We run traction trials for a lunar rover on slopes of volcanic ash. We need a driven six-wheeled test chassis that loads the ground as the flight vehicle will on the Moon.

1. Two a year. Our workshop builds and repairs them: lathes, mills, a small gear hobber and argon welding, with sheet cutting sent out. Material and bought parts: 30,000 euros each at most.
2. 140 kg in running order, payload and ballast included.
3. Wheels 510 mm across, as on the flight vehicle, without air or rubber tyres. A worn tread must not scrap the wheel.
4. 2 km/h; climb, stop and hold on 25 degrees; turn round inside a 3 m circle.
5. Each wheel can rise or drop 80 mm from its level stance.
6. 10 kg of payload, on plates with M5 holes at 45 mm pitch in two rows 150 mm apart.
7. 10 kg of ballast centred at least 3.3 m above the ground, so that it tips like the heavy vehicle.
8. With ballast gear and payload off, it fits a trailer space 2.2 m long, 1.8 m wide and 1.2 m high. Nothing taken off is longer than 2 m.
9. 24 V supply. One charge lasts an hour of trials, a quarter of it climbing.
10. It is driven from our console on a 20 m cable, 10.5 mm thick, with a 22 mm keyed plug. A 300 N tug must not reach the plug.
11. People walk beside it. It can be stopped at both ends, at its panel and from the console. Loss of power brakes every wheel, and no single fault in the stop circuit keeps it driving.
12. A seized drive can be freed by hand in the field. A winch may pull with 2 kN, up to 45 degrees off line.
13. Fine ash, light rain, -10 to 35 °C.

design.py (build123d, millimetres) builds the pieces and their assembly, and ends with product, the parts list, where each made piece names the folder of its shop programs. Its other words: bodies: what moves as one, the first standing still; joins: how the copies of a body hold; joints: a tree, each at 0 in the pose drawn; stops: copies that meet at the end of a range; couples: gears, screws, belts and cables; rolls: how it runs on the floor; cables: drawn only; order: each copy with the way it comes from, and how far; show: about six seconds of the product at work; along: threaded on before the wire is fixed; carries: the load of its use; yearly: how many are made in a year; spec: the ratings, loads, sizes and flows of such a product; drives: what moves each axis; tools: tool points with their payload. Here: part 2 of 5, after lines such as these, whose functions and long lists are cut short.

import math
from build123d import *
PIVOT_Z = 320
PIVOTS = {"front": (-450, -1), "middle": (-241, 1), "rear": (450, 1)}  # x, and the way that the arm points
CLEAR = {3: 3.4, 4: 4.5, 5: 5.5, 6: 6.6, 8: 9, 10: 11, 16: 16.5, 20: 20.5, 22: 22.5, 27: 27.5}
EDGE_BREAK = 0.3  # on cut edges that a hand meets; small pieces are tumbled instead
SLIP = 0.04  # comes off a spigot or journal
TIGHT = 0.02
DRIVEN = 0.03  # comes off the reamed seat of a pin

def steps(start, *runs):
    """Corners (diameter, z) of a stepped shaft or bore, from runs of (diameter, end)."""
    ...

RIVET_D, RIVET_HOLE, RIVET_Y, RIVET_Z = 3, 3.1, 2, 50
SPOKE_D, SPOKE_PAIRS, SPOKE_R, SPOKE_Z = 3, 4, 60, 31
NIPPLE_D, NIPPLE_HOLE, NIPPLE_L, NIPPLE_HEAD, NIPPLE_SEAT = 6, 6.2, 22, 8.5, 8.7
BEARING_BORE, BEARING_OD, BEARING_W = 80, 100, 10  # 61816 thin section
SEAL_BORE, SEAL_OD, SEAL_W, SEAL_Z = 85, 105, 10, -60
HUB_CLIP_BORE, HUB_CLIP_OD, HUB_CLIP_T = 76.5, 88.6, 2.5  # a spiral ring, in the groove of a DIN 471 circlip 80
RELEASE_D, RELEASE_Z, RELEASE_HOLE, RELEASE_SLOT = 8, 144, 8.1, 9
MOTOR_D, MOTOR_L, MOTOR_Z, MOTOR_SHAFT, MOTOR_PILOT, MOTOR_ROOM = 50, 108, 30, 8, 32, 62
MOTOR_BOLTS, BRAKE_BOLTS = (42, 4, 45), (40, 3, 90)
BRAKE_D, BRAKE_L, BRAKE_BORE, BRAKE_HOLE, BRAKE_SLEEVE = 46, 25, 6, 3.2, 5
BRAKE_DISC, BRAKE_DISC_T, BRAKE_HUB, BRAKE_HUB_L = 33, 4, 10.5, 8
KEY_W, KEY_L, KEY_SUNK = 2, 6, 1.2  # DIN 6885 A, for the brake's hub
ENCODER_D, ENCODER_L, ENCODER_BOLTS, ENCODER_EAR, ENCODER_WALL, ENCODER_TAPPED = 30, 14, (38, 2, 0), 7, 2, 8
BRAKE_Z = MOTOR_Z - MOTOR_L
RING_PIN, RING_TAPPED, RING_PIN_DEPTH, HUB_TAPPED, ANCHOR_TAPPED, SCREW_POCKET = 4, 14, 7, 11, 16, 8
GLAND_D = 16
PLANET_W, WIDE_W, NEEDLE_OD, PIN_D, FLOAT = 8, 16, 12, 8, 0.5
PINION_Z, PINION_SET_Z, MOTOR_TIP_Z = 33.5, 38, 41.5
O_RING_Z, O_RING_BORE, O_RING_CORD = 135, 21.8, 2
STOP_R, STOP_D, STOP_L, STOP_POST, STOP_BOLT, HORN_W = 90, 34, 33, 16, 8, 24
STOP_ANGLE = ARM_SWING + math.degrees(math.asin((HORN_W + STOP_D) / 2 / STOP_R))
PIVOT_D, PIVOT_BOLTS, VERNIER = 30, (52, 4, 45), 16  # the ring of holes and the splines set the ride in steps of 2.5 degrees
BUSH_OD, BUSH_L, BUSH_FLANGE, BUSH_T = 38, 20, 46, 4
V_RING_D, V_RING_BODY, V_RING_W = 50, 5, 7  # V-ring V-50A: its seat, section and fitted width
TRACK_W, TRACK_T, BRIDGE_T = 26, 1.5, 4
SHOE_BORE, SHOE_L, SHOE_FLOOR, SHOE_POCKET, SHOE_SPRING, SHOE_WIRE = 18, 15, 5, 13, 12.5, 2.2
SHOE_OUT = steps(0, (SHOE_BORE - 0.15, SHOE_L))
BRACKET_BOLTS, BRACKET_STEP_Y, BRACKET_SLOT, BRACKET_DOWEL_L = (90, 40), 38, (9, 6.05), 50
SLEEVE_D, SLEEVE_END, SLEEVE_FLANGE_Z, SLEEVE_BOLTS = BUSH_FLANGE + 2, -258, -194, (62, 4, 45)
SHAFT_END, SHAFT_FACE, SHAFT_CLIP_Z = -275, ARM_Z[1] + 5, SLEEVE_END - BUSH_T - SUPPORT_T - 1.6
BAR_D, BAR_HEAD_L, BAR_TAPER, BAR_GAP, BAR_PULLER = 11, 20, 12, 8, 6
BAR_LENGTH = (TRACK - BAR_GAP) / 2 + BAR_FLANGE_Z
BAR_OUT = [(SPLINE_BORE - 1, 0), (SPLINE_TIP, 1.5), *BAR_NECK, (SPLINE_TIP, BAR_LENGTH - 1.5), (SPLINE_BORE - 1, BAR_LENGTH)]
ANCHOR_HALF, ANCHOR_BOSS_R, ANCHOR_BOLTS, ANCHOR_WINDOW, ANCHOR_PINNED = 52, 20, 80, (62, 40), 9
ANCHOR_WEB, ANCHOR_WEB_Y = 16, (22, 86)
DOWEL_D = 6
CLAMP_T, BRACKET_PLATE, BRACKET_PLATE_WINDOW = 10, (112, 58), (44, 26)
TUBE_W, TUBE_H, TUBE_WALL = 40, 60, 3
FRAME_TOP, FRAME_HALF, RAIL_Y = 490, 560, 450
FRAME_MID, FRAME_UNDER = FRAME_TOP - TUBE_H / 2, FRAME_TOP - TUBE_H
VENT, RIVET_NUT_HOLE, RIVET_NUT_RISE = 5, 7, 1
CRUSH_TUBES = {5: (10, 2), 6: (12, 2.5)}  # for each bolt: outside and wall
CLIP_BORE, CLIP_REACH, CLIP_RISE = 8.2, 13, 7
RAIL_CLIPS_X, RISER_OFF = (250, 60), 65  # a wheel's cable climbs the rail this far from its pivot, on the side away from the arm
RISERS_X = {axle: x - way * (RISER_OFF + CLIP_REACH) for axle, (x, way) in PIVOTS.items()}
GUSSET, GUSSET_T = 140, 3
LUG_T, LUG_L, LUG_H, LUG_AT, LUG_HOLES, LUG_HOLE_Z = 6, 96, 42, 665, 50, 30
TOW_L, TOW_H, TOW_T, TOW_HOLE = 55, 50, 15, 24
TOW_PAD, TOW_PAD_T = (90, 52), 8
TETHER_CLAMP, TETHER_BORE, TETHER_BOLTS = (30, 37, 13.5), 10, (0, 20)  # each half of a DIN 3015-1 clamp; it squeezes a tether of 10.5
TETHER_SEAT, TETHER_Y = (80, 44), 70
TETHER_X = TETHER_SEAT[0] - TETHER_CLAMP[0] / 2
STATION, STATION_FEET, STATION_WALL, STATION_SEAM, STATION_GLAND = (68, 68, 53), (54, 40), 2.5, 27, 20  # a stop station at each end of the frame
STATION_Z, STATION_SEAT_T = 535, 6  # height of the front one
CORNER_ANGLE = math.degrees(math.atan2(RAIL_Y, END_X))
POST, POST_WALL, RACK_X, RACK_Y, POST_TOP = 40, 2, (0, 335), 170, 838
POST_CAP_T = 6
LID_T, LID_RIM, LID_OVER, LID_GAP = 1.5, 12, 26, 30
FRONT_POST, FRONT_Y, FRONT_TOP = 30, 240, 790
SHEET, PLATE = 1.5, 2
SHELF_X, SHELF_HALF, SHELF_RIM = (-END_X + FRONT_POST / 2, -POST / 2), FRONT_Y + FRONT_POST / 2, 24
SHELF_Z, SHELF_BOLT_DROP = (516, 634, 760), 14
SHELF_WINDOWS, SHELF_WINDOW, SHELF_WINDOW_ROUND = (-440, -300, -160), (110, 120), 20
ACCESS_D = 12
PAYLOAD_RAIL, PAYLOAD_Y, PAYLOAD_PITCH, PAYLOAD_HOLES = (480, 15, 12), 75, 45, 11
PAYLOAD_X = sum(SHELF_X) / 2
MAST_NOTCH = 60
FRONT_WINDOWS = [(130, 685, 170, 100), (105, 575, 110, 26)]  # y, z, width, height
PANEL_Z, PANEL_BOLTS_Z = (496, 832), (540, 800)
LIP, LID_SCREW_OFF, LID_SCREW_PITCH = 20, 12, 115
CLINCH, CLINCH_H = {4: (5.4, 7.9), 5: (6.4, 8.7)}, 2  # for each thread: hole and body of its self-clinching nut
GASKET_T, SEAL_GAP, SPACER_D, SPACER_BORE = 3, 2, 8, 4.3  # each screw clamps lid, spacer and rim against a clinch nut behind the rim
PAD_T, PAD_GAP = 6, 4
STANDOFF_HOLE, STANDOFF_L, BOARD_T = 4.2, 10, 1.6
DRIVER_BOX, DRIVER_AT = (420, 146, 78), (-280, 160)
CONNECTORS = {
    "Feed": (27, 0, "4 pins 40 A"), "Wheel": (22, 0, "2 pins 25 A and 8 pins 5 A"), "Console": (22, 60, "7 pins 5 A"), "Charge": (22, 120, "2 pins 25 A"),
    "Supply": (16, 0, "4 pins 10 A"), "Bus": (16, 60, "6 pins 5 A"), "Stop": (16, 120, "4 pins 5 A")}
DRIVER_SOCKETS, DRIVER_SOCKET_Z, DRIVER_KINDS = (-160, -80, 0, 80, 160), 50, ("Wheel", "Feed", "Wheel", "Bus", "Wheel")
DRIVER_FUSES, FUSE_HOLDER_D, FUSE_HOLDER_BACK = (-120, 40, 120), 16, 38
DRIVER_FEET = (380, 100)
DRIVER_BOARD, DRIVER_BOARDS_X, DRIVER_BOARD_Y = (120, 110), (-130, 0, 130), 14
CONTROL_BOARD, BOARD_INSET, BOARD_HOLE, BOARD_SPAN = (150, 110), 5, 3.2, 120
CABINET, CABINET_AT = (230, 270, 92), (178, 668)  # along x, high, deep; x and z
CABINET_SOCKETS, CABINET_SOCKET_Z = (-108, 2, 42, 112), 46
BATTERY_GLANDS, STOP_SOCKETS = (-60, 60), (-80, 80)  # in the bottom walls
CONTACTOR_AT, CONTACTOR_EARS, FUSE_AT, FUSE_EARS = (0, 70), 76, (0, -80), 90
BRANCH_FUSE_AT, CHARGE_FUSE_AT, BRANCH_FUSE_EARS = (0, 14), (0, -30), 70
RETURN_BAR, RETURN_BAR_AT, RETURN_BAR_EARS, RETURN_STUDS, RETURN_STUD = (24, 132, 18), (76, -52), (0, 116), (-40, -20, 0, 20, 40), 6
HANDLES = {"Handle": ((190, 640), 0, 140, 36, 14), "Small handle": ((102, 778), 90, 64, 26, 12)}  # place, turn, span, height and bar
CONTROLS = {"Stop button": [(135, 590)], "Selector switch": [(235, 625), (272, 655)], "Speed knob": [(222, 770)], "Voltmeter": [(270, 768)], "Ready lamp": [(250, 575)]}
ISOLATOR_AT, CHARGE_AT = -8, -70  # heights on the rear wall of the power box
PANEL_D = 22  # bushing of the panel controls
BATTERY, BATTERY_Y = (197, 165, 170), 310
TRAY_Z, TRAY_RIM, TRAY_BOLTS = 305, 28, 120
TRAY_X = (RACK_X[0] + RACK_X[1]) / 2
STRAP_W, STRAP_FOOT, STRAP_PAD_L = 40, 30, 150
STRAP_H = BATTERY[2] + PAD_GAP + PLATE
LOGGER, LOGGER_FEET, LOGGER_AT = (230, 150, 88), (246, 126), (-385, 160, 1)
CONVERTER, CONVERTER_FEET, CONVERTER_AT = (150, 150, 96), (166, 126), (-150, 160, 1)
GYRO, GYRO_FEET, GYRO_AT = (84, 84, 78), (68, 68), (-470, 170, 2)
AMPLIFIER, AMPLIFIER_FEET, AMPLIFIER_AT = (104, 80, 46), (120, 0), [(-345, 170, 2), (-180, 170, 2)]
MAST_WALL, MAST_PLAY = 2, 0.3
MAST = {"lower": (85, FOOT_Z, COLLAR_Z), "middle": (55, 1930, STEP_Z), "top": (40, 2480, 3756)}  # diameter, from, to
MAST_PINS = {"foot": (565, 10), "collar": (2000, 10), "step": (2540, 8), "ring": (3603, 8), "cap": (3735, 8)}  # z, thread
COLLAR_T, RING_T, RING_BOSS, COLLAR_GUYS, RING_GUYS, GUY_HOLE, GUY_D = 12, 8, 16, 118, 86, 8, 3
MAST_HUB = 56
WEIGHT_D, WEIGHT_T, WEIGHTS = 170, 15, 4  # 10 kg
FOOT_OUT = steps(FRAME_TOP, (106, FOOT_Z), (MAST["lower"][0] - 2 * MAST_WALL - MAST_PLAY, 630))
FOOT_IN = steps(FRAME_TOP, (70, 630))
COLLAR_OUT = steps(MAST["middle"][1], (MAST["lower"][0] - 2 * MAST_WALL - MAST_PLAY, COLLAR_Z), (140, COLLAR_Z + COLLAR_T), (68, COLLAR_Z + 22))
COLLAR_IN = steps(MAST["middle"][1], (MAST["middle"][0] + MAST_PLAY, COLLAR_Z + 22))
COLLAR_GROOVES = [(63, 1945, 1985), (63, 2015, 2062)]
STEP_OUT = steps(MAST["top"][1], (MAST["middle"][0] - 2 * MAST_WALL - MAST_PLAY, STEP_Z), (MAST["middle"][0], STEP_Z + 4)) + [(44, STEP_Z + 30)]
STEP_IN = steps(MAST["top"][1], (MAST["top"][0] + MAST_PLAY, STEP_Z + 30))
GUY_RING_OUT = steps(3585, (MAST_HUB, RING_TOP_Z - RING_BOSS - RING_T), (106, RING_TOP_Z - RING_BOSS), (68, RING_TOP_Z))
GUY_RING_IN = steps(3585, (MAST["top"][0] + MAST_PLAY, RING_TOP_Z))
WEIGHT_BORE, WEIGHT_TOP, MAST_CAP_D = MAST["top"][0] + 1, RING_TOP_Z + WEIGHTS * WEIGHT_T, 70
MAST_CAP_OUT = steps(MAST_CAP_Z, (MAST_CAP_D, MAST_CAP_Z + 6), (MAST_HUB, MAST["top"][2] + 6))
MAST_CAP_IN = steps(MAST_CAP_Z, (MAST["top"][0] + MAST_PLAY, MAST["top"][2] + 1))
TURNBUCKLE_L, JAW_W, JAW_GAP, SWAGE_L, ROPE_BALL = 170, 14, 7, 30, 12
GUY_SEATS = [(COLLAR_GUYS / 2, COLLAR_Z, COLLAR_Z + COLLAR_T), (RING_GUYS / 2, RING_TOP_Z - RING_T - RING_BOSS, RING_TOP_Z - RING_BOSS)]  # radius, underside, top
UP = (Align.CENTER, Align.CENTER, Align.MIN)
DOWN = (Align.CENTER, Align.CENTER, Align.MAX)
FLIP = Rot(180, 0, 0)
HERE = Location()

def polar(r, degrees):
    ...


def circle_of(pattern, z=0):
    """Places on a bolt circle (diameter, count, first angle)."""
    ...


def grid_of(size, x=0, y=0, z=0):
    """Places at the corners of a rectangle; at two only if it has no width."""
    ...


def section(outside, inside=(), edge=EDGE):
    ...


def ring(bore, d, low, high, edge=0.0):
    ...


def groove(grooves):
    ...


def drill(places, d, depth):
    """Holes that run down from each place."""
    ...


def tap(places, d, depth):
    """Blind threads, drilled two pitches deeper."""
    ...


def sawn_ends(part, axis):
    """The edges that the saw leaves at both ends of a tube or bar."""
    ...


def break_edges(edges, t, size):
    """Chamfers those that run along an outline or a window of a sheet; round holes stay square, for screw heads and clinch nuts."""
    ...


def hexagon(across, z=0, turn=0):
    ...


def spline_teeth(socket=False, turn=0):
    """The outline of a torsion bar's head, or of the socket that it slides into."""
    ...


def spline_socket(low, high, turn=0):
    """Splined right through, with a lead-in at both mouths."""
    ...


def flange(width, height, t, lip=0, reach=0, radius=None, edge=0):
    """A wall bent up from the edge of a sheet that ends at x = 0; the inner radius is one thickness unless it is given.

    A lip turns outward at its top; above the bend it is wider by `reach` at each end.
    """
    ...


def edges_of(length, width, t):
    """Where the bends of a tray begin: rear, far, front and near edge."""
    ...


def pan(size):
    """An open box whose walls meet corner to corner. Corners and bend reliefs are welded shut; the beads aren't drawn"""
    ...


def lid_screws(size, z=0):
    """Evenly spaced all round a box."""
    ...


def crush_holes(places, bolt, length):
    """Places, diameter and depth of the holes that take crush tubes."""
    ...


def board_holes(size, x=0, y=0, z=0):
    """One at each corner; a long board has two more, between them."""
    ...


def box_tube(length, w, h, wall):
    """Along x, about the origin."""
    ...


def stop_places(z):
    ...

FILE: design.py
def make_torsion_bar():
    """240 N m a radian. All six are put in with the arm hanging one tooth, 10 degrees, below the level ride.

    At the bump stop that makes 35 degrees and 560 MPa of shear in the shank, and 160 under the splines.
    The thread in its outer end takes the cover's screw, or a puller; its inner head floats in the anchor."""
    with BuildPart() as bar:
        with BuildSketch():
            Polygon(*spline_teeth(), align=None)
        extrude(amount=BAR_LENGTH)
        revolve(section(BAR_OUT, (), 0), Axis.Z, mode=Mode.INTERSECT)
        tap([Pos(0, 0, BAR_LENGTH)], BAR_PULLER, 2 * BAR_PULLER)
    return bar.part


def anchor_outline():
    top = FRAME_UNDER - PIVOT_Z
    with BuildSketch() as plan:
        Polygon((-ANCHOR_BOSS_R, -ANCHOR_BOSS_R), (ANCHOR_BOSS_R, -ANCHOR_BOSS_R), (ANCHOR_BOSS_R, ANCHOR_BOSS_R), (ANCHOR_HALF, top - 28), (ANCHOR_HALF, top), (-ANCHOR_HALF, top), (-ANCHOR_HALF, top - 28), (-ANCHOR_BOSS_R, ANCHOR_BOSS_R), align=None)
        fillet([v for v in plan.vertices() if v.Y < top], 15)
    return plan.sketch


ANCHOR_TOP = Pos(0, FRAME_UNDER - PIVOT_Z, 0) * Rot(-90, 0, 0)
ANCHOR_THREADS = [ANCHOR_TOP * at for at in grid_of((ANCHOR_BOLTS, 0))]


def make_bar_anchor():
    """Holds the inner heads of both torsion bars of an axle; the 8 between them take up the 3 that the welded frame may be off."""
    with BuildPart() as anchor:
        extrude(anchor_outline(), TUBE_W / 2, both=True)
        with Locations(*[(0, sum(ANCHOR_WEB_Y) / 2, side * TUBE_W / 2) for side in (-1, 1)]):
            Box(3 * ANCHOR_HALF, ANCHOR_WEB_Y[1] - ANCHOR_WEB_Y[0], TUBE_W - ANCHOR_WEB, mode=Mode.SUBTRACT)
        add(spline_socket(-TUBE_W / 2, TUBE_W / 2), mode=Mode.SUBTRACT)
        drill([Pos(0, ANCHOR_WINDOW[0], TUBE_W / 2)], ANCHOR_WINDOW[1], TUBE_W)
        tap(ANCHOR_THREADS, 8, ANCHOR_TAPPED)
        drill([ANCHOR_TOP], DOWEL_D - DRIVEN, ANCHOR_PINNED)
    return anchor.part


def make_anchor_plate():
    """Lies on the spine, and leads the pull of an anchor's screws into the spine's side walls."""
    with BuildPart() as plate:
        with BuildSketch():
            RectangleRounded(2 * ANCHOR_HALF, TUBE_W, 5)
        extrude(amount=CLAMP_T)
        drill(grid_of((ANCHOR_BOLTS, 0), z=CLAMP_T), CLEAR[8], CLAMP_T)
    return plate.part


def make_stop_rubber():
    """Wider than the horn, which meets nothing else."""
    with BuildPart() as rubber:
        Cylinder(STOP_D / 2, STOP_L, align=UP)
        Hole(STOP_POST / 2)
    return rubber.part


STOP_POST_OUT, STOP_POST_BORE = steps(0, (STOP_POST, STOP_L)), STOP_BOLT + 0.5


def make_stop_post():
    """Clamped end-on between the damper's track and its bridge, which makes both posts share a blow."""
    with BuildPart() as post:
        revolve(section(STOP_POST_OUT, (), 0.3), Axis.Z)
        Hole(STOP_POST_BORE / 2)
    return post.part


def damper_plate(t):
    """An arc from stop to stop, on which a shoe rubs."""
    with BuildPart() as plate:
        with BuildSketch():
            with BuildLine(mode=Mode.PRIVATE) as path:
                CenterArc((0, 0), STOP_R, 90 - STOP_ANGLE, 2 * STOP_ANGLE)
            SlotArc(path.edge(), TRACK_W)
        extrude(amount=t)
        drill(stop_places(t), CLEAR[STOP_BOLT], t)
    return plate.part


def make_damper_track():
    return damper_plate(TRACK_T)


def make_damper_bridge():
    return damper_plate(BRIDGE_T)


def make_damper_shoe():
    """Two lie back to back in the horn, and a spring drives them apart with 250 N: 16 N m of dry friction at the arm."""
    with BuildPart() as shoe:
        revolve(section(SHOE_OUT), Axis.Z)
        drill([Pos(0, 0, SHOE_L)], SHOE_POCKET, SHOE_L - SHOE_FLOOR)
    return shoe.part


# ---------------------------------------------------------------- frame pieces
def rail_holes(pattern, y):
    """On the upright wall at y, for all three brackets."""
    return [Pos(x, y, 0) * Rot(-90 if y > 0 else 90, 0, 0) * at for x, _ in PIVOTS.values() for at in grid_of(pattern)]


# Places, diameter and depth of the holes in the frame's tubes.
RAIL_HOLES = (rail_holes(BRACKET_BOLTS, -TUBE_W / 2), CLEAR[8], TUBE_W)
RAIL_DOWELS = (rail_holes((0, 0), -TUBE_W / 2), DOWEL_D - DRIVEN, TUBE_W)
RAIL_RIVET_NUTS = ([turn * Pos(x, 0, TUBE_H / 2) for turn in (HERE, FLIP) for x in RAIL_CLIPS_X] + [Pos(x, TUBE_W / 2, 0) * Rot(-90, 0, 0) for x in RISERS_X.values()], RIVET_NUT_HOLE, TUBE_WALL)
ANCHOR_SEATS = [Pos(x, 0, TUBE_H / 2) for x, _ in PIVOTS.values()]
SPINE_HOLES = ([seat * at for seat in ANCHOR_SEATS for at in grid_of((ANCHOR_BOLTS, 0))], CLEAR[8], TUBE_H)
SPINE_DOWELS = ([FLIP * seat for seat in ANCHOR_SEATS], DOWEL_D + TIGHT, TUBE_WALL)
END_VENTS = ([FLIP * at for at in grid_of((2 * FRONT_Y, 0), z=TUBE_H / 2)], VENT, TUBE_H)  # the open front posts drain through these
CROSS_VENT = ([FLIP * Pos(0, 0, TUBE_H / 2)], VENT, TUBE_WALL)  # in the underside
CROSS_HOLES = crush_holes([Pos(BATTERY_Y - RAIL_Y / 2, TUBE_W / 2, 0) * Rot(-90, 0, 0) * at for at in grid_of((TRAY_BOLTS, 0))], 6, TUBE_W)
MEMBERS = {"Rail": 2 * FRAME_HALF, "Spine": 2 * (FRAME_HALF - TUBE_W), "End member": 2 * RAIL_Y - TUBE_W, "Cross member": RAIL_Y - TUBE_W}  # lengths


def member(name, *holes):
    with BuildPart() as tube:
        add(box_tube(MEMBERS[name], TUBE_W, TUBE_H, TUBE_WALL))
        for places, d, depth in holes:
            drill(places, d, depth)
    return tube.part


def make_rail():
    """Turned over, it serves the other side; the spare holes underneath drain it."""
    with BuildPart() as rail:
        add(member("Rail", RAIL_HOLES, RAIL_DOWELS, RAIL_RIVET_NUTS))
        chamfer(sawn_ends(rail, Axis.X), EDGE_BREAK)
    return rail.part


def make_spine():
    return member("Spine", SPINE_HOLES, SPINE_DOWELS)


def make_end_member():
    return member("End member", END_VENTS)


def make_cross_member():
    return member("Cross member", CROSS_HOLES, CROSS_VENT)


def make_corner_gusset():
    with BuildPart() as gusset:
        with BuildSketch():
            Polygon((0, 0), (GUSSET, 0), (GUSSET, 30), (30, GUSSET), (0, GUSSET), align=None)
            fillet(vertices(), 4)
        extrude(amount=GUSSET_T)
    return gusset.part


def make_guy_lug():
    with BuildPart() as lug:
        with BuildSketch():
            Rectangle(LUG_L, LUG_H, align=(Align.CENTER, Align.MIN))
            fillet(vertices().group_by(Axis.Y)[-1], 12)
        extrude(amount=LUG_T / 2, both=True)
        drill(grid_of((LUG_HOLES, 0), 0, LUG_HOLE_Z, LUG_T / 2), CLEAR[6], LUG_T)
    return lug.part


def make_tow_eye():
    """For a pull of 2 kN, level or up to 45 degrees off."""
    with BuildPart() as eye:
        with BuildSketch():
            Rectangle(TOW_L - TOW_H / 2, TOW_H, align=(Align.MIN, Align.CENTER))
            with Locations((TOW_L - TOW_H / 2, 0)):
                Circle(TOW_H / 2)
                Circle(TOW_HOLE / 2, mode=Mode.SUBTRACT)
        extrude(amount=TOW_T / 2, both=True)
    return eye.part


def make_tow_pad():
    """Welded all round; it leads the eye's pull into the top and bottom walls of the end member."""
    with BuildPart() as pad:
        with BuildSketch():
            RectangleRounded(*TOW_PAD, 8)
        extrude(amount=TOW_PAD_T)
    return pad.part


TETHER_HOLES = (grid_of(TETHER_BOLTS, TETHER_X, 0, STATION_SEAT_T), CLEAR[6], STATION_SEAT_T)


def make_tether_seat():
    """Welded on the rear end member. Its clamp takes the tether's pull off the plug, and pays it out between the wheels, half a metre from each."""
    with BuildPart() as seat:
        with BuildSketch():
            RectangleRounded(*TETHER_SEAT, 3, align=(Align.MIN, Align.CENTER))
        extrude(amount=STATION_SEAT_T)
        drill(*TETHER_HOLES)
    return seat.part


def make_station_seat():
    """Welded on the rear end member, under the stop station."""
    with BuildPart() as seat:
        with BuildSketch():
            RectangleRounded(*STATION[:2], 5)
        extrude(amount=STATION_SEAT_T)
        drill(grid_of(STATION_FEET[::-1], z=STATION_SEAT_T), 4, STATION_SEAT_T)
    return seat.part


def shelf_holes(size):
    return crush_holes([Pos(size / 2, 0, z - SHELF_BOLT_DROP) * Rot(0, 90, 0) for z in SHELF_Z], 5, size)


PANEL_HOLES = crush_holes([Pos(0, POST / 2, z) * Rot(-90, 0, 0) for z in PANEL_BOLTS_Z], 5, POST)


def post(size, top, *holes):
    """Upright on the frame's top."""
    with BuildPart() as tube:
        with Locations(Pos(0, 0, (FRAME_TOP + top) / 2) * Rot(0, 90, 0)):
            add(box_tube(top - FRAME_TOP, size, size, POST_WALL))
        for places, d, depth in holes:
            drill(places, d, depth)
    return tube.part


def make_front_post():
    with BuildPart() as tube:
        add(post(FRONT_POST, FRONT_TOP, shelf_holes(FRONT_POST)))
        chamfer(tube.edges().group_by(Axis.Z)[-1], EDGE_BREAK)
    return tube.part


def make_middle_post():
    return post(POST, POST_TOP, shelf_holes(POST), PANEL_HOLES)


def make_rear_post():
    return post(POST, POST_TOP, PANEL_HOLES)


def crush_tube(bolt, length):
    """Welded through a box tube and ground flush, so that a bolt clamps solid metal."""
    d, wall = CRUSH_TUBES[bolt]
    with BuildPart() as tube:
        revolve(ring(d - 2 * wall, d, -length, 0), Axis.Z)
    return tube.part


def make_front_post_tube():
    return crush_tube(5, FRONT_POST)


def make_rack_post_tube():
    return crush_tube(5, POST)


def make_cross_member_tube():
    return crush_tube(6, TUBE_W)


def make_post_cap():
    with BuildPart() as cap:
        with BuildSketch():
            RectangleRounded(POST - 2, POST - 2, 1)
            Circle(3, mode=Mode.SUBTRACT)
        extrude(amount=POST_CAP_T)
    return cap.part


def make_front_panel(edge=EDGE_BREAK):
    """x across the chassis, y its height."""
    with BuildPart() as panel:
        with BuildSketch():
            with Locations((0, (FRAME_TOP + FRONT_TOP) / 2)):
                RectangleRounded(2 * SHELF_HALF, FRONT_TOP - FRAME_TOP - 2, 4)
            for y, z, width, height in FRONT_WINDOWS:
                with Locations((-y, z), (y, z)):
                    SlotOverall(width, height, mode=Mode.SUBTRACT)
        extrude(amount=SHEET)
        break_edges(panel.edges(), SHEET, edge)
        drill([at for z in SHELF_Z for at in grid_of((2 * FRONT_Y, 0), 0, z - SHELF_BOLT_DROP, SHEET)], CLEAR[5], SHEET)
        drill(grid_of(STATION_FEET, 0, STATION_Z, SHEET), CLINCH[4][0], SHEET)
    return panel.part


def feet_of(feet, *places):
    """Screw places of a unit that stands on both sides of the middle."""
    return [at for x, y, *_ in places for side in (-1, 1) for at in grid_of(feet, x, side * y)]


UNIT_FEET = {"Logger": feet_of(LOGGER_FEET, LOGGER_AT), "Converter": feet_of(CONVERTER_FEET, CONVERTER_AT), "Gyro": feet_of(GYRO_FEET, GYRO_AT), "Amplifier": feet_of(AMPLIFIER_FEET, *AMPLIFIER_AT)}
DRIVER_BOX_FEET = feet_of(DRIVER_FEET, DRIVER_AT)


PAYLOAD_THREADS = [Pos(PAYLOAD_PITCH * (k - (PAYLOAD_HOLES - 1) / 2), 0, PAYLOAD_RAIL[2]) for k in range(PAYLOAD_HOLES)]
PAYLOAD_FEET = [Pos(PAYLOAD_X + at.position.X, side * PAYLOAD_Y) for side in (-1, 1) for at in PAYLOAD_THREADS[:: PAYLOAD_HOLES // 2]]


def bare_shelf(edge):
    """Its top is z = 0."""
    t, (front, rear) = SHEET, SHELF_X
    length, middle = rear - front, (front + rear) / 2
    ear = SHELF_HALF - 2 * t - MAST_NOTCH
    with BuildPart() as shelf:
        with BuildSketch():
            with Locations((middle, 0)):
                Rectangle(length - 4 * t, 2 * SHELF_HALF - 4 * t)
            Circle(MAST_NOTCH, mode=Mode.SUBTRACT)
        extrude(amount=-t)
        break_edges(shelf.edges().filter_by(GeomType.CIRCLE), t, edge)
        back, far, fore, near = [Pos(middle, 0, 0) * FLIP * at for at in edges_of(length, 2 * SHELF_HALF, t)]
        with Locations(far, near):
            add(flange(length - 4 * t, SHELF_RIM / 2, t, edge=edge))
        with Locations(fore):
            add(flange(2 * SHELF_HALF - 4 * t, SHELF_RIM, t, edge=edge))
        with Locations(*[back * Pos(0, side * (MAST_NOTCH + ear / 2), 0) for side in (-1, 1)]):
            add(flange(ear, SHELF_RIM, t, edge=edge))
        drill([Pos(front + t, side * FRONT_Y, -SHELF_BOLT_DROP) * Rot(0, 90, 0) for side in (-1, 1)], CLEAR[5], t)
        drill([Pos(rear, side * RACK_Y, -SHELF_BOLT_DROP) * Rot(0, 90, 0) for side in (-1, 1)], CLEAR[5], t)
    return shelf.part


def make_shelf(edge=EDGE_BREAK):
    """The two lower shelves are alike: each has the holes for the driver boxes, and for the nuts of loggers and converters."""
    with BuildPart() as shelf:
        add(bare_shelf(edge))
        with BuildSketch():
            with Locations(*[(x, 0) for x in SHELF_WINDOWS]):
                RectangleRounded(*SHELF_WINDOW, SHELF_WINDOW_ROUND)
        extrude(amount=-SHEET, mode=Mode.SUBTRACT)
        break_edges(shelf.edges(Select.LAST), SHEET, edge)
        drill(DRIVER_BOX_FEET, CLEAR[5], SHEET)
        drill(UNIT_FEET["Logger"] + UNIT_FEET["Converter"], CLINCH[5][0], SHEET)
    return shelf.part


def make_top_shelf(edge=EDGE_BREAK):
    """Its middle is the payload's deck. A driver reaches through it to the screws of the instruments below."""
    with BuildPart() as shelf:
        add(bare_shelf(edge))
        drill(UNIT_FEET["Gyro"] + UNIT_FEET["Amplifier"], CLINCH[5][0], SHEET)
        drill(UNIT_FEET["Logger"] + UNIT_FEET["Converter"], ACCESS_D, SHEET)
        if edge:
            chamfer([e for e in shelf.edges().filter_by(GeomType.CIRCLE) if abs(2 * e.radius - ACCESS_D) < 0.01], edge)
        drill(PAYLOAD_FEET, CLEAR[5], SHEET)
    return shelf.part


def make_payload_rail():
    """Leads the payload's weight to the shelf's end rims; three of its M5 threads hold it, and the other eight the payload."""
    with BuildPart() as rail:
        Box(*PAYLOAD_RAIL, align=UP)
        drill(PAYLOAD_THREADS, 5, PAYLOAD_RAIL[2])
        chamfer(rail.edges().group_by(Axis.Z)[-1], EDGE_BREAK)
    return rail.part


POST_PLACES = [Pos(x, side * RACK_Y, 0) for x in RACK_X for side in (-1, 1)]


def make_rack_lid(edge=EDGE_BREAK):
    """Two of these, one over the other, keep the sun off the cabinets; the top is z = 0."""
    t, length, width = LID_T, RACK_X[1] - RACK_X[0] + 2 * LID_OVER, 2 * (RACK_Y + LID_OVER)
    with BuildPart() as lid:
        with BuildSketch():
            with Locations((TRAY_X, 0)):
                Rectangle(length - 4 * t, width - 4 * t)
            Circle(MAST["lower"][0] / 2 + 3, mode=Mode.SUBTRACT)
        extrude(amount=-t)
        break_edges(lid.edges().filter_by_position(Axis.X, -length, TRAY_X / 2), t, edge)  # the front edge and its notch
        back, far, _, near = [Pos(TRAY_X, 0, 0) * FLIP * at for at in edges_of(length, width, t)]
        with Locations(far, near):
            add(flange(length - 4 * t, LID_RIM, t, edge=edge))
        with Locations(back):
            add(flange(width - 4 * t, LID_RIM, t, edge=edge))
        drill(POST_PLACES, CLEAR[6], t)
    return lid.part


TRAY_L, TRAY_W = RACK_X[1] - RACK_X[0] - TUBE_W, BATTERY[1] + 4 * PLATE

STRAP_HOLES = (BATTERY[0] + 2 * PLATE + STRAP_FOOT + 8, 0)


def make_battery_tray(edge=EDGE_BREAK):
    t = PLATE
    with BuildPart() as tray:
        Box(TRAY_L - 4 * t, TRAY_W - 4 * t, t, align=UP)
        for k, bend in enumerate(edges_of(TRAY_L, TRAY_W, t)):
            with Locations(bend):
                add(flange(TRAY_L - 4 * t, TRAY_RIM, t, edge=edge) if k % 2 else flange(TRAY_W - 4 * t, FRAME_TOP - TRAY_Z - 10, t, edge=edge))
        drill([Pos(TRAY_L / 2, 0, FRAME_MID - TRAY_Z) * Rot(0, 90, 0) * at for at in grid_of((0, TRAY_BOLTS))], CLEAR[6], TRAY_L)
        drill(grid_of(STRAP_HOLES, z=t), CLEAR[6], t)
    return tray.part


def make_battery_strap():
    """Built upside down: z = 0 is its top."""
    t, length = PLATE, BATTERY[0] + 4 * PLATE
    with BuildPart() as strap:
        Box(length - 4 * t, STRAP_W, t, align=UP)
        with Locations(*edges_of(length, STRAP_W, t)[::2]):
            add(flange(STRAP_W, STRAP_H, t, STRAP_FOOT))
        drill(grid_of(STRAP_HOLES, z=STRAP_H), CLEAR[6], t)
    return strap.part


def make_battery_pad():
    """Takes up the battery's tolerance under the strap, squeezed by a third."""
    with BuildPart() as pad:
        with BuildSketch():
            RectangleRounded(STRAP_PAD_L, STRAP_W, 3)
        extrude(amount=PAD_T)
    return pad.part


def on_driver(x):
    return Pos(x, -DRIVER_BOX[1] / 2, DRIVER_SOCKET_Z) * Rot(90, 0, 0)


def socket_holes(sockets):
    for kind, at in sockets:
        yield [at], CLEAR[CONNECTORS[kind][0]], SHEET


DRIVER_SOCKET_PLACES = list(zip(DRIVER_KINDS, map(on_driver, DRIVER_SOCKETS)))
DRIVER_FUSE_PLACES = [on_driver(x) for x in DRIVER_FUSES]
DRIVER_STANDOFFS = [at for x in DRIVER_BOARDS_X for at in board_holes(DRIVER_BOARD, x, DRIVER_BOARD_Y)]


def make_driver_box():
    """Four screws hold it from under its shelf; without them it slides out to the side. Its fuses are changed from outside."""
    with BuildPart() as box:
        add(pan(DRIVER_BOX))
        for holes in socket_holes(DRIVER_SOCKET_PLACES):
            drill(*holes)
        drill(DRIVER_FUSE_PLACES, CLEAR[FUSE_HOLDER_D], SHEET)
        drill([at * FLIP for at in DRIVER_STANDOFFS], STANDOFF_HOLE, SHEET)
        drill(grid_of(DRIVER_FEET, z=SHEET), CLINCH[5][0], SHEET)
    return box.part


def opening(size):
    with BuildSketch() as window:
        RectangleRounded(size[0] - 2 * SHEET, size[1] - 2 * SHEET, 1)
    return window.sketch


def cover_plate(size, t, hole, edge=0, window=False):
    with BuildPart() as plate:
        with BuildSketch():
            RectangleRounded(size[0] + 2 * LIP, size[1] + 2 * LIP, LIP - LID_SCREW_OFF)
        extrude(amount=t)
        break_edges(plate.edges(), t, edge)
        if window:
            extrude(opening(size), t, mode=Mode.SUBTRACT)
        drill(lid_screws(size, t), hole, t)
    return plate.part


def make_driver_rim(edge=EDGE_BREAK):
    return cover_plate(DRIVER_BOX, PLATE, CLINCH[4][0], edge, window=True)


def make_driver_lid(edge=EDGE_BREAK):
    return cover_plate(DRIVER_BOX, PLATE, CLEAR[4], edge)


def gasket(size):
    """Closed-cell foam, which keeps the spacers captive; the lid squeezes it by a third."""
    return cover_plate(size, GASKET_T, SPACER_D - 0.4, window=True)


def make_driver_gasket():
    return gasket(DRIVER_BOX)


def make_cabinet_gasket():
    return gasket(CABINET)


def end_wall(way, *heights):
    """Places on a cabinet's end wall toward x * way."""
    return [Pos(way * CABINET[0] / 2, y, CABINET_SOCKET_Z) * Rot(0, way * 90, 0) for y in heights]


def bottom_wall(*places):
    return [Pos(x, -CABINET[1] / 2, CABINET_SOCKET_Z) * Rot(90, 0, 0) for x in places]


CONTROL_SOCKETS = list(zip(("Bus", "Bus", "Supply", "Supply", "Console", "Stop", "Stop"), end_wall(-1, *CABINET_SOCKETS) + end_wall(1, CABINET_SOCKETS[0]) + bottom_wall(*STOP_SOCKETS)))
POWER_SOCKETS = list(zip(("Feed", "Feed", "Supply", "Supply", "Charge"), end_wall(1, *CABINET_SOCKETS) + end_wall(-1, CHARGE_AT)))
POWER_GLANDS, ISOLATOR_PLACE = bottom_wall(*BATTERY_GLANDS), end_wall(-1, ISOLATOR_AT)
POWER_FEET = grid_of((CONTACTOR_EARS, 0), *CONTACTOR_AT) + grid_of((FUSE_EARS, 0), *FUSE_AT) + grid_of((BRANCH_FUSE_EARS, 0), *BRANCH_FUSE_AT) + grid_of((BRANCH_FUSE_EARS, 0), *CHARGE_FUSE_AT)
POWER_FEET += grid_of(RETURN_BAR_EARS, *RETURN_BAR_AT)


def make_control_box():
    with BuildPart() as box:
        add(pan(CABINET))
        for holes in socket_holes(CONTROL_SOCKETS):
            drill(*holes)
        drill([at * FLIP for at in board_holes(CONTROL_BOARD)], STANDOFF_HOLE, SHEET)
    return box.part


def make_power_box():
    with BuildPart() as box:
        add(pan(CABINET))
        for holes in socket_holes(POWER_SOCKETS):
            drill(*holes)
        drill(ISOLATOR_PLACE, CLEAR[PANEL_D], SHEET)
        drill(POWER_GLANDS, CLEAR[GLAND_D], SHEET)
        drill([at * FLIP for at in POWER_FEET], CLEAR[5], SHEET)
    return box.part


def make_cabinet_frame(edge=EDGE_BREAK):
    """Bolted behind two posts, with a box welded round its window; x is the chassis' x, y its height. Turned over, it serves the far side."""
    with BuildPart() as plate:
        with BuildSketch():
            with Locations((TRAY_X, sum(PANEL_Z) / 2)):
                RectangleRounded(RACK_X[1] - RACK_X[0] + POST, PANEL_Z[1] - PANEL_Z[0], 4)
        extrude(amount=PLATE)
        break_edges(plate.edges(), PLATE, edge)
        extrude(Pos(*CABINET_AT) * opening(CABINET), PLATE, mode=Mode.SUBTRACT)
        drill([Pos(x, z, PLATE) for x in RACK_X for z in PANEL_BOLTS_Z], CLEAR[5], PLATE)
        drill([Pos(*CABINET_AT) * at for at in lid_screws(CABINET, PLATE)], CLINCH[4][0], PLATE)
    return plate.part


def on_panel(x, z):
    """A place of the chassis' side on the outer face of a cabinet's lid."""
    return Pos(x - CABINET_AT[0], z - CABINET_AT[1], PLATE)


HANDLE_PLACES = {name: on_panel(*at) * Rot(0, 0, turn) for name, (at, turn, *_) in HANDLES.items()}
HANDLE_FEET = [HANDLE_PLACES[name] * at for name, (_, _, span, *_) in HANDLES.items() for at in grid_of((0, span))]


def make_control_panel(edge=EDGE_BREAK):
    """It comes off outward with its controls, whose leads are long enough to be unplugged behind it."""
    with BuildPart() as plate:
        add(cover_plate(CABINET, PLATE, CLEAR[4], edge))
        drill([on_panel(*at) for places in CONTROLS.values() for at in places], CLEAR[PANEL_D], PLATE)
        drill(HANDLE_FEET, CLEAR[5], PLATE)
    return plate.part


def make_power_panel(edge=EDGE_BREAK):
    return cover_plate(CABINET, PLATE, CLEAR[4], edge)


def board(size):
    with BuildPart() as laminate:
        Box(*size, BOARD_T, align=UP)
        drill(board_holes(size, z=BOARD_T), BOARD_HOLE, BOARD_T)
    return laminate.part


def make_driver_board():
    return board(DRIVER_BOARD)


def make_control_board():
    return board(CONTROL_BOARD)


# ---------------------------------------------------------------- mast pieces
def cross_hole(name, d):
    z, thread = MAST_PINS[name]
    return [Pos(d / 2, 0, z) * Rot(0, 90, 0)], thread + 0.2, d


def mast_tube(name, *pins):
    d, low, high = MAST[name]
    with BuildPart() as tube:
        revolve(ring(d - 2 * MAST_WALL, d, low, high), Axis.Z)
        chamfer(sawn_ends(tube, Axis.Z), EDGE_BREAK)
        for pin in pins:
            drill(*cross_hole(pin, d))
    return tube.part


def make_lower_mast():
    return mast_tube("lower", "foot", "collar")


def make_middle_mast():
    return mast_tube("middle", "collar", "step")


def make_top_mast():
    return mast_tube("top", "step", "ring", "cap")


def guy_angles():
    return [CORNER_ANGLE, 180 - CORNER_ANGLE, 180 + CORNER_ANGLE, -CORNER_ANGLE]


COLLAR_GUY_HOLES, RING_GUY_HOLES = (([Pos(*polar(r, a), top) for a in guy_angles()], GUY_HOLE, top - below) for r, below, top in GUY_SEATS)


def make_mast_foot():
    with BuildPart() as foot:
        revolve(section(FOOT_OUT, FOOT_IN), Axis.Z)
        drill(*cross_hole("foot", MAST["lower"][0]))
    return foot.part


def make_mast_collar():
    with BuildPart() as collar:
        revolve(section(COLLAR_OUT, COLLAR_IN), Axis.Z)
        groove(COLLAR_GROOVES)
        drill(*cross_hole("collar", MAST["lower"][0]))
        drill(*COLLAR_GUY_HOLES)
    return collar.part


def make_mast_reducer():
    with BuildPart() as reducer:
        revolve(section(STEP_OUT, STEP_IN), Axis.Z)
        drill(*cross_hole("step", MAST["middle"][0]))
    return reducer.part


def make_guy_ring():
    with BuildPart() as guy_ring:
        revolve(section(GUY_RING_OUT, GUY_RING_IN), Axis.Z)
        drill(*cross_hole("ring", MAST_HUB))
        drill(*RING_GUY_HOLES)
    return guy_ring.part


def make_mast_weight():
    with BuildPart() as weight:
        Cylinder(WEIGHT_D / 2, WEIGHT_T, align=UP)
        Hole(WEIGHT_BORE / 2)
    return weight.part


def make_weight_pad():
    """Takes up the tolerance of the stack under the cap, squeezed by a third."""
    with BuildPart() as pad:
        Cylinder(MAST_CAP_D / 2, PAD_T, align=UP)
        Hole(WEIGHT_BORE / 2)
    return pad.part


def make_mast_cap():
    with BuildPart() as cap:
        revolve(section(MAST_CAP_OUT, MAST_CAP_IN), Axis.Z)
        drill(*cross_hole("cap", MAST_HUB))
    return cap.part


# ---------------------------------------------------------------- bought parts
CAP_HEADS = {3: (5.5, 2.5), 4: (7, 3), 5: (8.5, 4), 6: (10, 5), 8: (13, 6), 10: (16, 8)}  # ISO 4762 head and key
LOCK_NUTS = {5: (8, 6), 6: (10, 7), 8: (13, 9.2), 10: (16, 11.4)}  # ISO 7040 flats and height
HUB_RACE, HUB_BALL = 87, 5  # outside of a hub bearing's inner ring, and its balls
RING_NUTS = {16: (19, 3), 20: (24, 4), 22: (27, 5), 27: (32, 5)}  # flats and height
SENSOR_CASE_D, SENSOR_ROTOR_D, SENSOR_ROTOR_W, SENSOR_SKIRT = SLEEVE_D + 12, 46, 8, 10
SENSOR_CASE_SET = Pos(0, -SENSOR_CASE_D / 2, SLEEVE_END + SENSOR_SKIRT / 2) * Rot(90, 0, 0)
SENSOR_ROTOR_SET = Pos(0, -SENSOR_ROTOR_D / 2, SHAFT_END + SENSOR_ROTOR_W / 2) * Rot(90, 0, 0)


def turned(outside, inside=(), edge=0.3):
    with BuildPart() as part:
        revolve(section(outside, inside, edge), Axis.Z)
    return part.part


def tube_of(bore, d, low, high, edge=0.3):
    return turned(steps(low, (d, high)), steps(low, (bore, high)) if bore else (), edge)


def make_screw(d, length):
    head, key = CAP_HEADS[d]
    with BuildPart() as screw:
        revolve(section(steps(-length, (d, 0), (head, d)), (), 0), Axis.Z)
        extrude(hexagon(key, d), -0.55 * d, mode=Mode.SUBTRACT)
    return screw.part


def make_set_screw(d, length):
    with BuildPart() as screw:
        add(tube_of(0, d, -length, 0, d / 10))
        extrude(hexagon(d / 2), -0.4 * length, mode=Mode.SUBTRACT)
    return screw.part


def make_rivet_nut():
    """Drawn before it is set: without the collar that folds behind the wall"""
    return turned(steps(-12, (RIVET_NUT_HOLE - 0.1, 0), (10, RIVET_NUT_RISE)), steps(-12, (5, -6.5), (5.6, RIVET_NUT_RISE)))


def make_r_clip():
    """The pin that it holds runs along z; its straight leg lies along x."""
    wire = 2
    r = (RELEASE_D + wire) / 2
    with BuildPart() as clip:
        with BuildLine() as path:
            FilletPolyline((-9, 0), (31, 0), (31, 9.5), (21, 9.5), (7, 2.2), (2.5, r), (-2.5, r), (-5.6, 2.4), (-10, 5), radius=2)
        with BuildSketch(Plane.YZ.offset(-9)):
            Circle(wire / 2)
        sweep(path=path.line)
    return clip.part


def make_nut(d, across, height):
    with BuildPart() as nut:
        extrude(hexagon(across), height)
        Hole(d / 2)
    return nut.part


def make_dowel(d, length):
    return tube_of(0, d, 0, length, d / 10)


def make_nipple():
    with BuildPart() as nipple:
        revolve(section(steps(-NIPPLE_L, (NIPPLE_D, 0), (NIPPLE_HEAD, 2.5)), steps(-NIPPLE_L, (SPOKE_D, 2.5)), 0), Axis.Z)
        with Locations(*grid_of((NIPPLE_D + 1, 0), z=-NIPPLE_L)):
            Box(2, NIPPLE_D, 5, align=UP, mode=Mode.SUBTRACT)  # flats for the spoke key
    return nipple.part


def make_circlip(groove_d, t, width, gap):
    with BuildPart() as clip:
        with BuildSketch():
            with Locations((0, 0.2 * width)):
                Circle(groove_d / 2 + 0.8 * width)
            with Locations(*grid_of((gap + width, 0), 0, -groove_d / 2 - width / 2)):
                Circle(0.6 * width)
                Circle(0.2 * width, mode=Mode.SUBTRACT)
            Circle(groove_d / 2, mode=Mode.SUBTRACT)
            Rectangle(gap, groove_d, align=(Align.CENTER, Align.MAX), mode=Mode.SUBTRACT)
        extrude(amount=t)
    return clip.part


def make_hub_circlip():
    """Two turns of flat wire, without lugs: it lies on the bearing's inner ring alone, 2 clear of the outer."""
    with BuildPart() as clip:
        revolve(ring(HUB_CLIP_BORE, HUB_CLIP_OD, 0, HUB_CLIP_T), Axis.Z)
        with Locations((0, 0, 0), (0, 0, HUB_CLIP_T)):
            Box(HUB_CLIP_OD, 12, HUB_CLIP_T / 2, align=(Align.MIN, Align.CENTER, Align.CENTER), mode=Mode.SUBTRACT)  # between the wire's ends
    return clip.part


def make_pivot_bush():
    """ISO 4379, as sold: its outside is s6, for a press fit in H7. Its two grease grooves lie fore and aft, off the load."""
    with BuildPart() as bush:
        revolve(section(steps(BUSH_T - BUSH_L, (BUSH_OD + 0.05, 0), (BUSH_FLANGE, BUSH_T)), steps(BUSH_T - BUSH_L, (PIVOT_D, BUSH_T))), Axis.Z)
        drill(circle_of((PIVOT_D - 1.5, 2, 0), BUSH_T), 3, BUSH_L)
    return bush.part


def make_v_ring():
    """Its bore of 45 is stretched over the sleeve's nose. It is drawn 0.6 into the nose and 0.3 into the disc; the lip lifts to let old grease out."""
    r, body, w = V_RING_D / 2, V_RING_BODY, V_RING_W
    with BuildPart() as seal:
        with BuildSketch(Plane.XZ):
            Polygon((r - 0.6, 0), (r + body, 0), (r + body, 3.4), (r + 1.4, 4.2), (r + body + 1, w - 0.5), (r + body + 0.5, w + 0.3), (r - 0.6, 5), align=None)
        revolve(axis=Axis.Z)
    return seal.part


# Grease nipple M6, DIN 71412 A
GREASE_NIPPLE_D = 6  # thread, major diameter
GREASE_NIPPLE_DEEP = 5.5  # length of the thread
GREASE_NIPPLE_AF = 7  # hexagon, across flats
GREASE_NIPPLE_BODY = 3  # height of the hexagon
GREASE_NIPPLE_ANGLE = 0  # the head's lean from the thread's axis
GREASE_NIPPLE_Z = 3  # height at which the head's axis leaves the thread's
GREASE_NIPPLE_OUT = 0  # along the head's axis to its foot
GREASE_NIPPLE_HEAD = 6.5  # diameter of the head's bead, which the coupler grips


def make_grease_nipple_nipple():
    lean = math.radians(GREASE_NIPPLE_ANGLE)
    along = (math.sin(lean), 0, math.cos(lean))
    with BuildPart() as nipple:
        Cylinder(GREASE_NIPPLE_D / 2, GREASE_NIPPLE_DEEP, align=(Align.CENTER, Align.CENTER, Align.MAX))
        chamfer(nipple.edges().group_by(Axis.Z)[0], 0.6)
        with BuildSketch():
            RegularPolygon(GREASE_NIPPLE_AF / 2, 6, major_radius=False, rotation=30)  # a flat faces +x
        extrude(amount=GREASE_NIPPLE_BODY)
        with BuildSketch(Plane(origin=(0, 0, GREASE_NIPPLE_Z), x_dir=(along[2], 0, -along[0]), z_dir=(0, -1, 0))):  # half the head
            f = GREASE_NIPPLE_OUT
            Polygon((0, 0), (3, 0), (3, f), (2.45, f + 1.4), (2.45, f + 2.8), (GREASE_NIPPLE_HEAD / 2, f + 3.8), (GREASE_NIPPLE_HEAD / 2, f + 4.9), (1.6, f + 7.5), (0, f + 7.5), align=None)
        revolve(axis=Axis((0, 0, GREASE_NIPPLE_Z), along))
        with Locations(Plane(origin=(0, 0, GREASE_NIPPLE_Z), x_dir=(along[2], 0, -along[0]), z_dir=along).offset(GREASE_NIPPLE_OUT + 7.5)):
            Cylinder(1, 1, mode=Mode.SUBTRACT)
            with Locations((0, 0, -0.9)):
                Sphere(0.9)  # the ball that closes it
        with Locations((0, 0, -GREASE_NIPPLE_DEEP)):
            Cylinder(1.25, GREASE_NIPPLE_DEEP + GREASE_NIPPLE_Z, align=(Align.CENTER, Align.CENTER, Align.MIN), mode=Mode.SUBTRACT)
    return nipple.part


def make_angle_sensor_case():
    """A set screw holds it on the pivot sleeve; the key reaches the rotor's through the second hole."""
    back, mouth = SHAFT_END - 4, SLEEVE_END + SENSOR_SKIRT
    with BuildPart() as case:
        revolve(section(steps(back, (SENSOR_CASE_D, mouth)), steps(back, (24, SHAFT_END - 0.2), (SENSOR_ROTOR_D + 1, SLEEVE_END), (SLEEVE_D + SLIP, mouth)), 0.3), Axis.Z)
        drill([SENSOR_CASE_SET], 4, SENSOR_CASE_D / 2)
        drill([SENSOR_ROTOR_SET * Pos(0, 0, (SENSOR_CASE_D - SENSOR_ROTOR_D) / 2)], 4.5, SENSOR_CASE_D / 2)
    return case.part


def make_angle_sensor_rotor():
    with BuildPart() as rotor:
        add(tube_of(PIVOT_D, SENSOR_ROTOR_D, SHAFT_END, SHAFT_END + SENSOR_ROTOR_W))
        drill([SENSOR_ROTOR_SET], 4, SENSOR_ROTOR_D / 2)
    return rotor.part


def make_needle_bearing():
    return tube_of(PIN_D + 0.03, NEEDLE_OD, 0, PLANET_W)


def ball_row(d):
    """The balls of a hub bearing as one ring"""
    with BuildSketch(Plane.XZ) as balls:
        with Locations(((BEARING_BORE + BEARING_OD) / 4, BEARING_W / 2)):
            RegularPolygon(d / 2, 8, major_radius=False, rotation=22.5)
    return balls.sketch


def make_hub_bearing_outer():
    with BuildPart() as outer:
        revolve(ring(BEARING_BORE + BEARING_OD - HUB_RACE, BEARING_OD, 0, BEARING_W, 0.3), Axis.Z)
        revolve(ball_row(HUB_BALL + SLIP), Axis.Z, mode=Mode.SUBTRACT)
    return outer.part


def make_hub_bearing_inner():
    with BuildPart() as inner:
        revolve(ring(BEARING_BORE, HUB_RACE, 0, BEARING_W, 0.3), Axis.Z)
        revolve(ball_row(HUB_BALL), Axis.Z)
    return inner.part


def make_shaft_seal():
    """Its open side and main lip look toward the bearings, its dust lip to the ground."""
    r, o, w = SEAL_BORE / 2, SEAL_OD / 2 + 0.1, SEAL_W  # its rubber jacket is sold 0.2 over size
    with BuildPart() as seal:
        with BuildSketch(Plane.XZ):
            Polygon((r, 0), (o, 0), (o, w), (o - 2, w), (o - 2, 2.5), (r + 3.2, 2.5), (r + 3.2, w - 1.5), (r + 2, w - 1.5), (r, 6.6), (r, 6), (r + 2, 2.5), (r, 0.5), align=None)
        revolve(axis=Axis.Z)
    return seal.part


def make_blind_rivet(grip):
    """As set, with the stub of its mandrel."""
    return turned([(3.2, -grip - 3), (4.3, -grip - 1.2), (RIVET_D, -grip), (RIVET_D, 0), (6.3, 0), (6.3, 0.4), (2.5, 1.2)], (), 0)


def make_shoe_spring():
    return tube_of(SHOE_SPRING - 2 * SHOE_WIRE, SHOE_SPRING, 0, STOP_L - 2 * SHOE_FLOOR, 0)


def make_o_ring():
    """Drawn with its free cord, which the bore of the hub's cap squeezes by a fifth."""
    with BuildPart() as cord:
        Torus((O_RING_BORE + O_RING_CORD) / 2, O_RING_CORD / 2)
    return cord.part


def make_motor_case():
    with BuildPart() as case:
        bores = steps(BRAKE_Z, (BRAKE_BORE + SLIP, BRAKE_Z + 12), (42, MOTOR_Z - 12), (MOTOR_SHAFT + SLIP, MOTOR_Z + 3))
        revolve(section(steps(BRAKE_Z, (MOTOR_D, MOTOR_Z), (MOTOR_PILOT - SLIP, MOTOR_Z + 3)), bores), Axis.Z)
        drill(circle_of(MOTOR_BOLTS, MOTOR_Z), 4, 9)
        drill([at * FLIP for at in circle_of(BRAKE_BOLTS, BRAKE_Z)], 3, 9)
    return case.part


AT_BRAKE = Pos(0, 0, BRAKE_Z) * Rot(0, 180, 0)
AT_KEY = AT_BRAKE * Pos(BRAKE_BORE / 2 - KEY_SUNK, 0, BRAKE_HUB_L / 2) * Rot(0, 90, 0)


def make_brake_key():
    with BuildPart() as key:
        with BuildSketch():
            SlotOverall(KEY_L, KEY_W)
        extrude(amount=KEY_W)
    return key.part


def make_motor_rotor():
    shaft = MOTOR_SHAFT
    with BuildPart() as rotor:
        revolve(section(steps(BRAKE_Z - BRAKE_L - ENCODER_L + 3, (BRAKE_BORE, BRAKE_Z + 12.2), (20, BRAKE_Z + 28), (37, MOTOR_Z - 16), (14, MOTOR_Z - 12.2), (shaft, MOTOR_TIP_Z))), Axis.Z)
        with Locations((shaft / 2 - 0.5, 0, PINION_Z + 1)):
            Box(2, shaft, MOTOR_TIP_Z, align=(Align.MIN, Align.CENTER, Align.MIN), mode=Mode.SUBTRACT)  # flat for the set screw
        add(AT_KEY * make_brake_key(), mode=Mode.SUBTRACT)
    return rotor.part


def make_brake_body():
    """Coil, sleeves and armature plate; z = 0 bolts to the motor, by screws that clamp nothing but steel."""
    with BuildPart() as brake:
        revolve(ring(BRAKE_HUB + 1, BRAKE_D, BRAKE_DISC_T + 0.1, BRAKE_L, 0.2), Axis.Z)
        with Locations(*circle_of(BRAKE_BOLTS)):
            Cylinder(BRAKE_SLEEVE / 2, BRAKE_DISC_T + 1, align=UP)
        drill(circle_of(BRAKE_BOLTS, BRAKE_L), BRAKE_HOLE, BRAKE_L)
        drill(circle_of(ENCODER_BOLTS, BRAKE_L), 3, ENCODER_TAPPED)
    return brake.part


def make_brake_disc():
    with BuildPart() as disc:
        revolve(section(steps(0.05, (BRAKE_DISC, BRAKE_DISC_T + 0.05), (BRAKE_HUB, BRAKE_HUB_L)), steps(0.05, (BRAKE_BORE - TIGHT, BRAKE_HUB_L)), 0.3), Axis.Z)
        Box(BRAKE_BORE / 2 + KEY_W / 2, KEY_W, BRAKE_HUB_L, align=(Align.MIN, Align.CENTER, Align.MIN), mode=Mode.SUBTRACT)
    return disc.part


def make_encoder_disc():
    return turned(steps(2.2, (11, 7), (22, 9)), steps(2.2, (BRAKE_BORE - TIGHT, 9)))


def make_encoder_case():
    """Its two ears are screwed to the back of the brake, between the heads of the brake's screws."""
    with BuildPart() as case:
        with BuildSketch():
            SlotCenterToCenter(ENCODER_BOLTS[0], ENCODER_EAR)
            Circle(BRAKE_BORE, mode=Mode.SUBTRACT)
        extrude(amount=ENCODER_WALL)
        revolve(section(steps(0, (ENCODER_D, ENCODER_L)), steps(0, (BRAKE_BORE + 0.5, ENCODER_WALL), (ENCODER_D - 2 * ENCODER_WALL, ENCODER_L - ENCODER_WALL)), 0), Axis.Z)
        drill(circle_of(ENCODER_BOLTS, ENCODER_WALL), BRAKE_HOLE, ENCODER_WALL)
    return case.part


def make_gland(d):
    with BuildPart() as gland:
        revolve(section(steps(-8, (d, 1), (d - 1, 5.5), (d + 5, 20)) + [(d - 1, 25)], (), 0), Axis.Z)
        extrude(hexagon(RING_NUTS[d][0]), 3.5)
        Hole(5)
    return gland.part


def make_cable_clip():
    """P-clip: its screw is at the origin, the cable runs along y."""
    with BuildPart() as clip:
        with BuildSketch(Plane.XZ):
            with Locations((-CLIP_REACH, CLIP_RISE)):
                Circle(CLIP_RISE)
            with Locations((-CLIP_REACH, 0)):
                Rectangle(CLIP_REACH + 6, 1.6, align=Align.MIN)
            with Locations((-CLIP_REACH, CLIP_RISE)):
                Circle(CLIP_BORE / 2, mode=Mode.SUBTRACT)
        extrude(amount=6, both=True)
        drill([Pos(0, 0, 1.6)], 5.3, 1.6)
    return clip.part


def make_tether_clamp():
    """One half; z = 0 is the split, and the tether runs along x."""
    with BuildPart() as half:
        Box(*TETHER_CLAMP, align=UP)
        Cylinder(TETHER_BORE / 2, TETHER_CLAMP[0], rotation=(0, 90, 0), mode=Mode.SUBTRACT)
        chamfer(half.edges().filter_by(GeomType.CIRCLE), 1.5)
        drill(grid_of(TETHER_BOLTS, z=TETHER_CLAMP[2]), CLEAR[6], TETHER_CLAMP[2])
    return half.part


def make_turnbuckle():
    """The jaw's pin runs along x through the origin; the rope is swaged into the far end."""
    length = TURNBUCKLE_L
    with BuildPart() as buckle:
        with Locations((0, 0, -7)):
            Box(JAW_W, 14, 32, align=UP)
            Box(JAW_GAP, 14, 26, align=UP, mode=Mode.SUBTRACT)
        revolve(section(steps(25, (6, 40), (14, 120), (6, 132), (7, length))), Axis.Z)
        drill([Pos(0, 0, length)], GUY_D + 0.1, SWAGE_L)
        with Locations((0, 0, 52)):
            Box(20, 7, 56, align=UP, mode=Mode.SUBTRACT)
        drill([Pos(JAW_W / 2, 0, 0) * Rot(0, 90, 0)], 6.2, JAW_W)
    return buckle.part


def make_rope_ball():
    with BuildPart() as ball:
        Sphere(ROPE_BALL / 2)
        Hole(GUY_D / 2 + 0.05)
    return ball.part


POLE_AT, POLE_D, POLE_H, POLE_TAPPED = (BATTERY[0] / 2 - 22, BATTERY[1] / 2 - 22), 16, 12, 10
POLES = grid_of((2 * POLE_AT[0], 0), 0, POLE_AT[1], BATTERY[2] + POLE_H)
LUG_PALM, LUG_BARREL, LUG_REACH = 2, 7.5, 24


def make_battery():
    with BuildPart() as battery:
        Box(*BATTERY, align=UP)
        fillet(battery.edges().filter_by(Axis.Z), 5)
        with Locations(*POLES):
            Cylinder(POLE_D / 2, POLE_H, align=DOWN)
        drill(POLES, 6, POLE_TAPPED)
    return battery.part


def make_pole_lug():
    """Its palm lies on z = 0; the cable leaves along x."""
    with BuildPart() as lug:
        with BuildSketch():
            with Locations((4, 0)):
                SlotOverall(20, 12)
            Circle(3.2, mode=Mode.SUBTRACT)
        extrude(amount=LUG_PALM)
        with Locations(Pos(LUG_REACH, 0, LUG_BARREL / 2) * Rot(0, 90, 0)):
            Cylinder(LUG_BARREL / 2, 13, align=DOWN)
            Cylinder(2.75, 11, align=DOWN, mode=Mode.SUBTRACT)
    return lug.part


def make_pole_cover():
    """Pushed onto the screw's head, it hides pole and lug."""
    head = CAP_HEADS[6][0]
    with BuildPart() as cover:
        with BuildSketch(Plane.XY.offset(1 - POLE_H)):
            with Locations((10, 0)):
                SlotOverall(42, 22)
        extrude(amount=POLE_H + 10)
        with BuildSketch(Plane.XY.offset(1 - POLE_H)):
            with Locations((10, 0)):
                SlotOverall(38, 18)
        extrude(amount=POLE_H + LUG_PALM - 0.5, mode=Mode.SUBTRACT)
        with Locations((head, 0, LUG_BARREL + 1)):
            Box(30, 10, 30, align=(Align.MIN, Align.CENTER, Align.MAX), mode=Mode.SUBTRACT)
        drill([Pos(0, 0, LUG_PALM + 6)], head - 0.2, 6)
    return cover.part


def control(front, rear=40):
    """A panel control of the 22 mm series, with its contact block; z = 0 seats on the panel."""
    return turned(steps(-rear, (PANEL_D - 2, -13), (PANEL_D, 0), *front), (), 1)


def make_stop_button():
    with BuildPart() as button:
        add(control([(29.5, 11), (20, 20), (40, 39)]))
        fillet(button.edges().filter_by(GeomType.CIRCLE).group_by(Axis.Z)[-1], 0.5)
    return button.part


STATION_ENTRY = Pos(-STATION[0] / 2, 0, STATION_SEAM / 2) * Rot(0, -90, 0) * Rot(0, 0, 90)


def station_shell(low, high, floor):
    """Half of a stop station's box, open on the side away from its floor."""
    with BuildPart() as shell:
        with BuildSketch(Plane.XY.offset(low)):
            RectangleRounded(*STATION[:2], 5)
        extrude(amount=high - low)
        with BuildSketch(Plane.XY.offset(low + floor * STATION_WALL)):
            RectangleRounded(STATION[0] - 2 * STATION_WALL, STATION[1] - 2 * STATION_WALL, 2.5)
        extrude(amount=high - low, mode=Mode.SUBTRACT)
    return shell.part


def make_station_base():
    with BuildPart() as base:
        add(station_shell(0, STATION_SEAM, 1))
        drill(grid_of(STATION_FEET, z=STATION_WALL), CLEAR[4], STATION_WALL)
        drill([STATION_ENTRY], STATION_GLAND, STATION_WALL)
    return base.part


def make_station_lid():
    """With its four sunk screws."""
    with BuildPart() as lid:
        add(station_shell(STATION_SEAM, STATION[2], -1))
        fillet(lid.edges().group_by(Axis.Z)[-1], 2)
        drill([Pos(0, 0, STATION[2])], PANEL_D, STATION_WALL)
        drill(grid_of((STATION[0] - 13, STATION[1] - 13), z=STATION[2]), 6, 1.5)
    return lid.part


def make_fuse_holder():
    """z = 0 seats on the wall; its cap unscrews outward."""
    return turned(steps(-FUSE_HOLDER_BACK, (12, -12), (FUSE_HOLDER_D, 0), (20, 3), (16, 14)), (), 0.6)
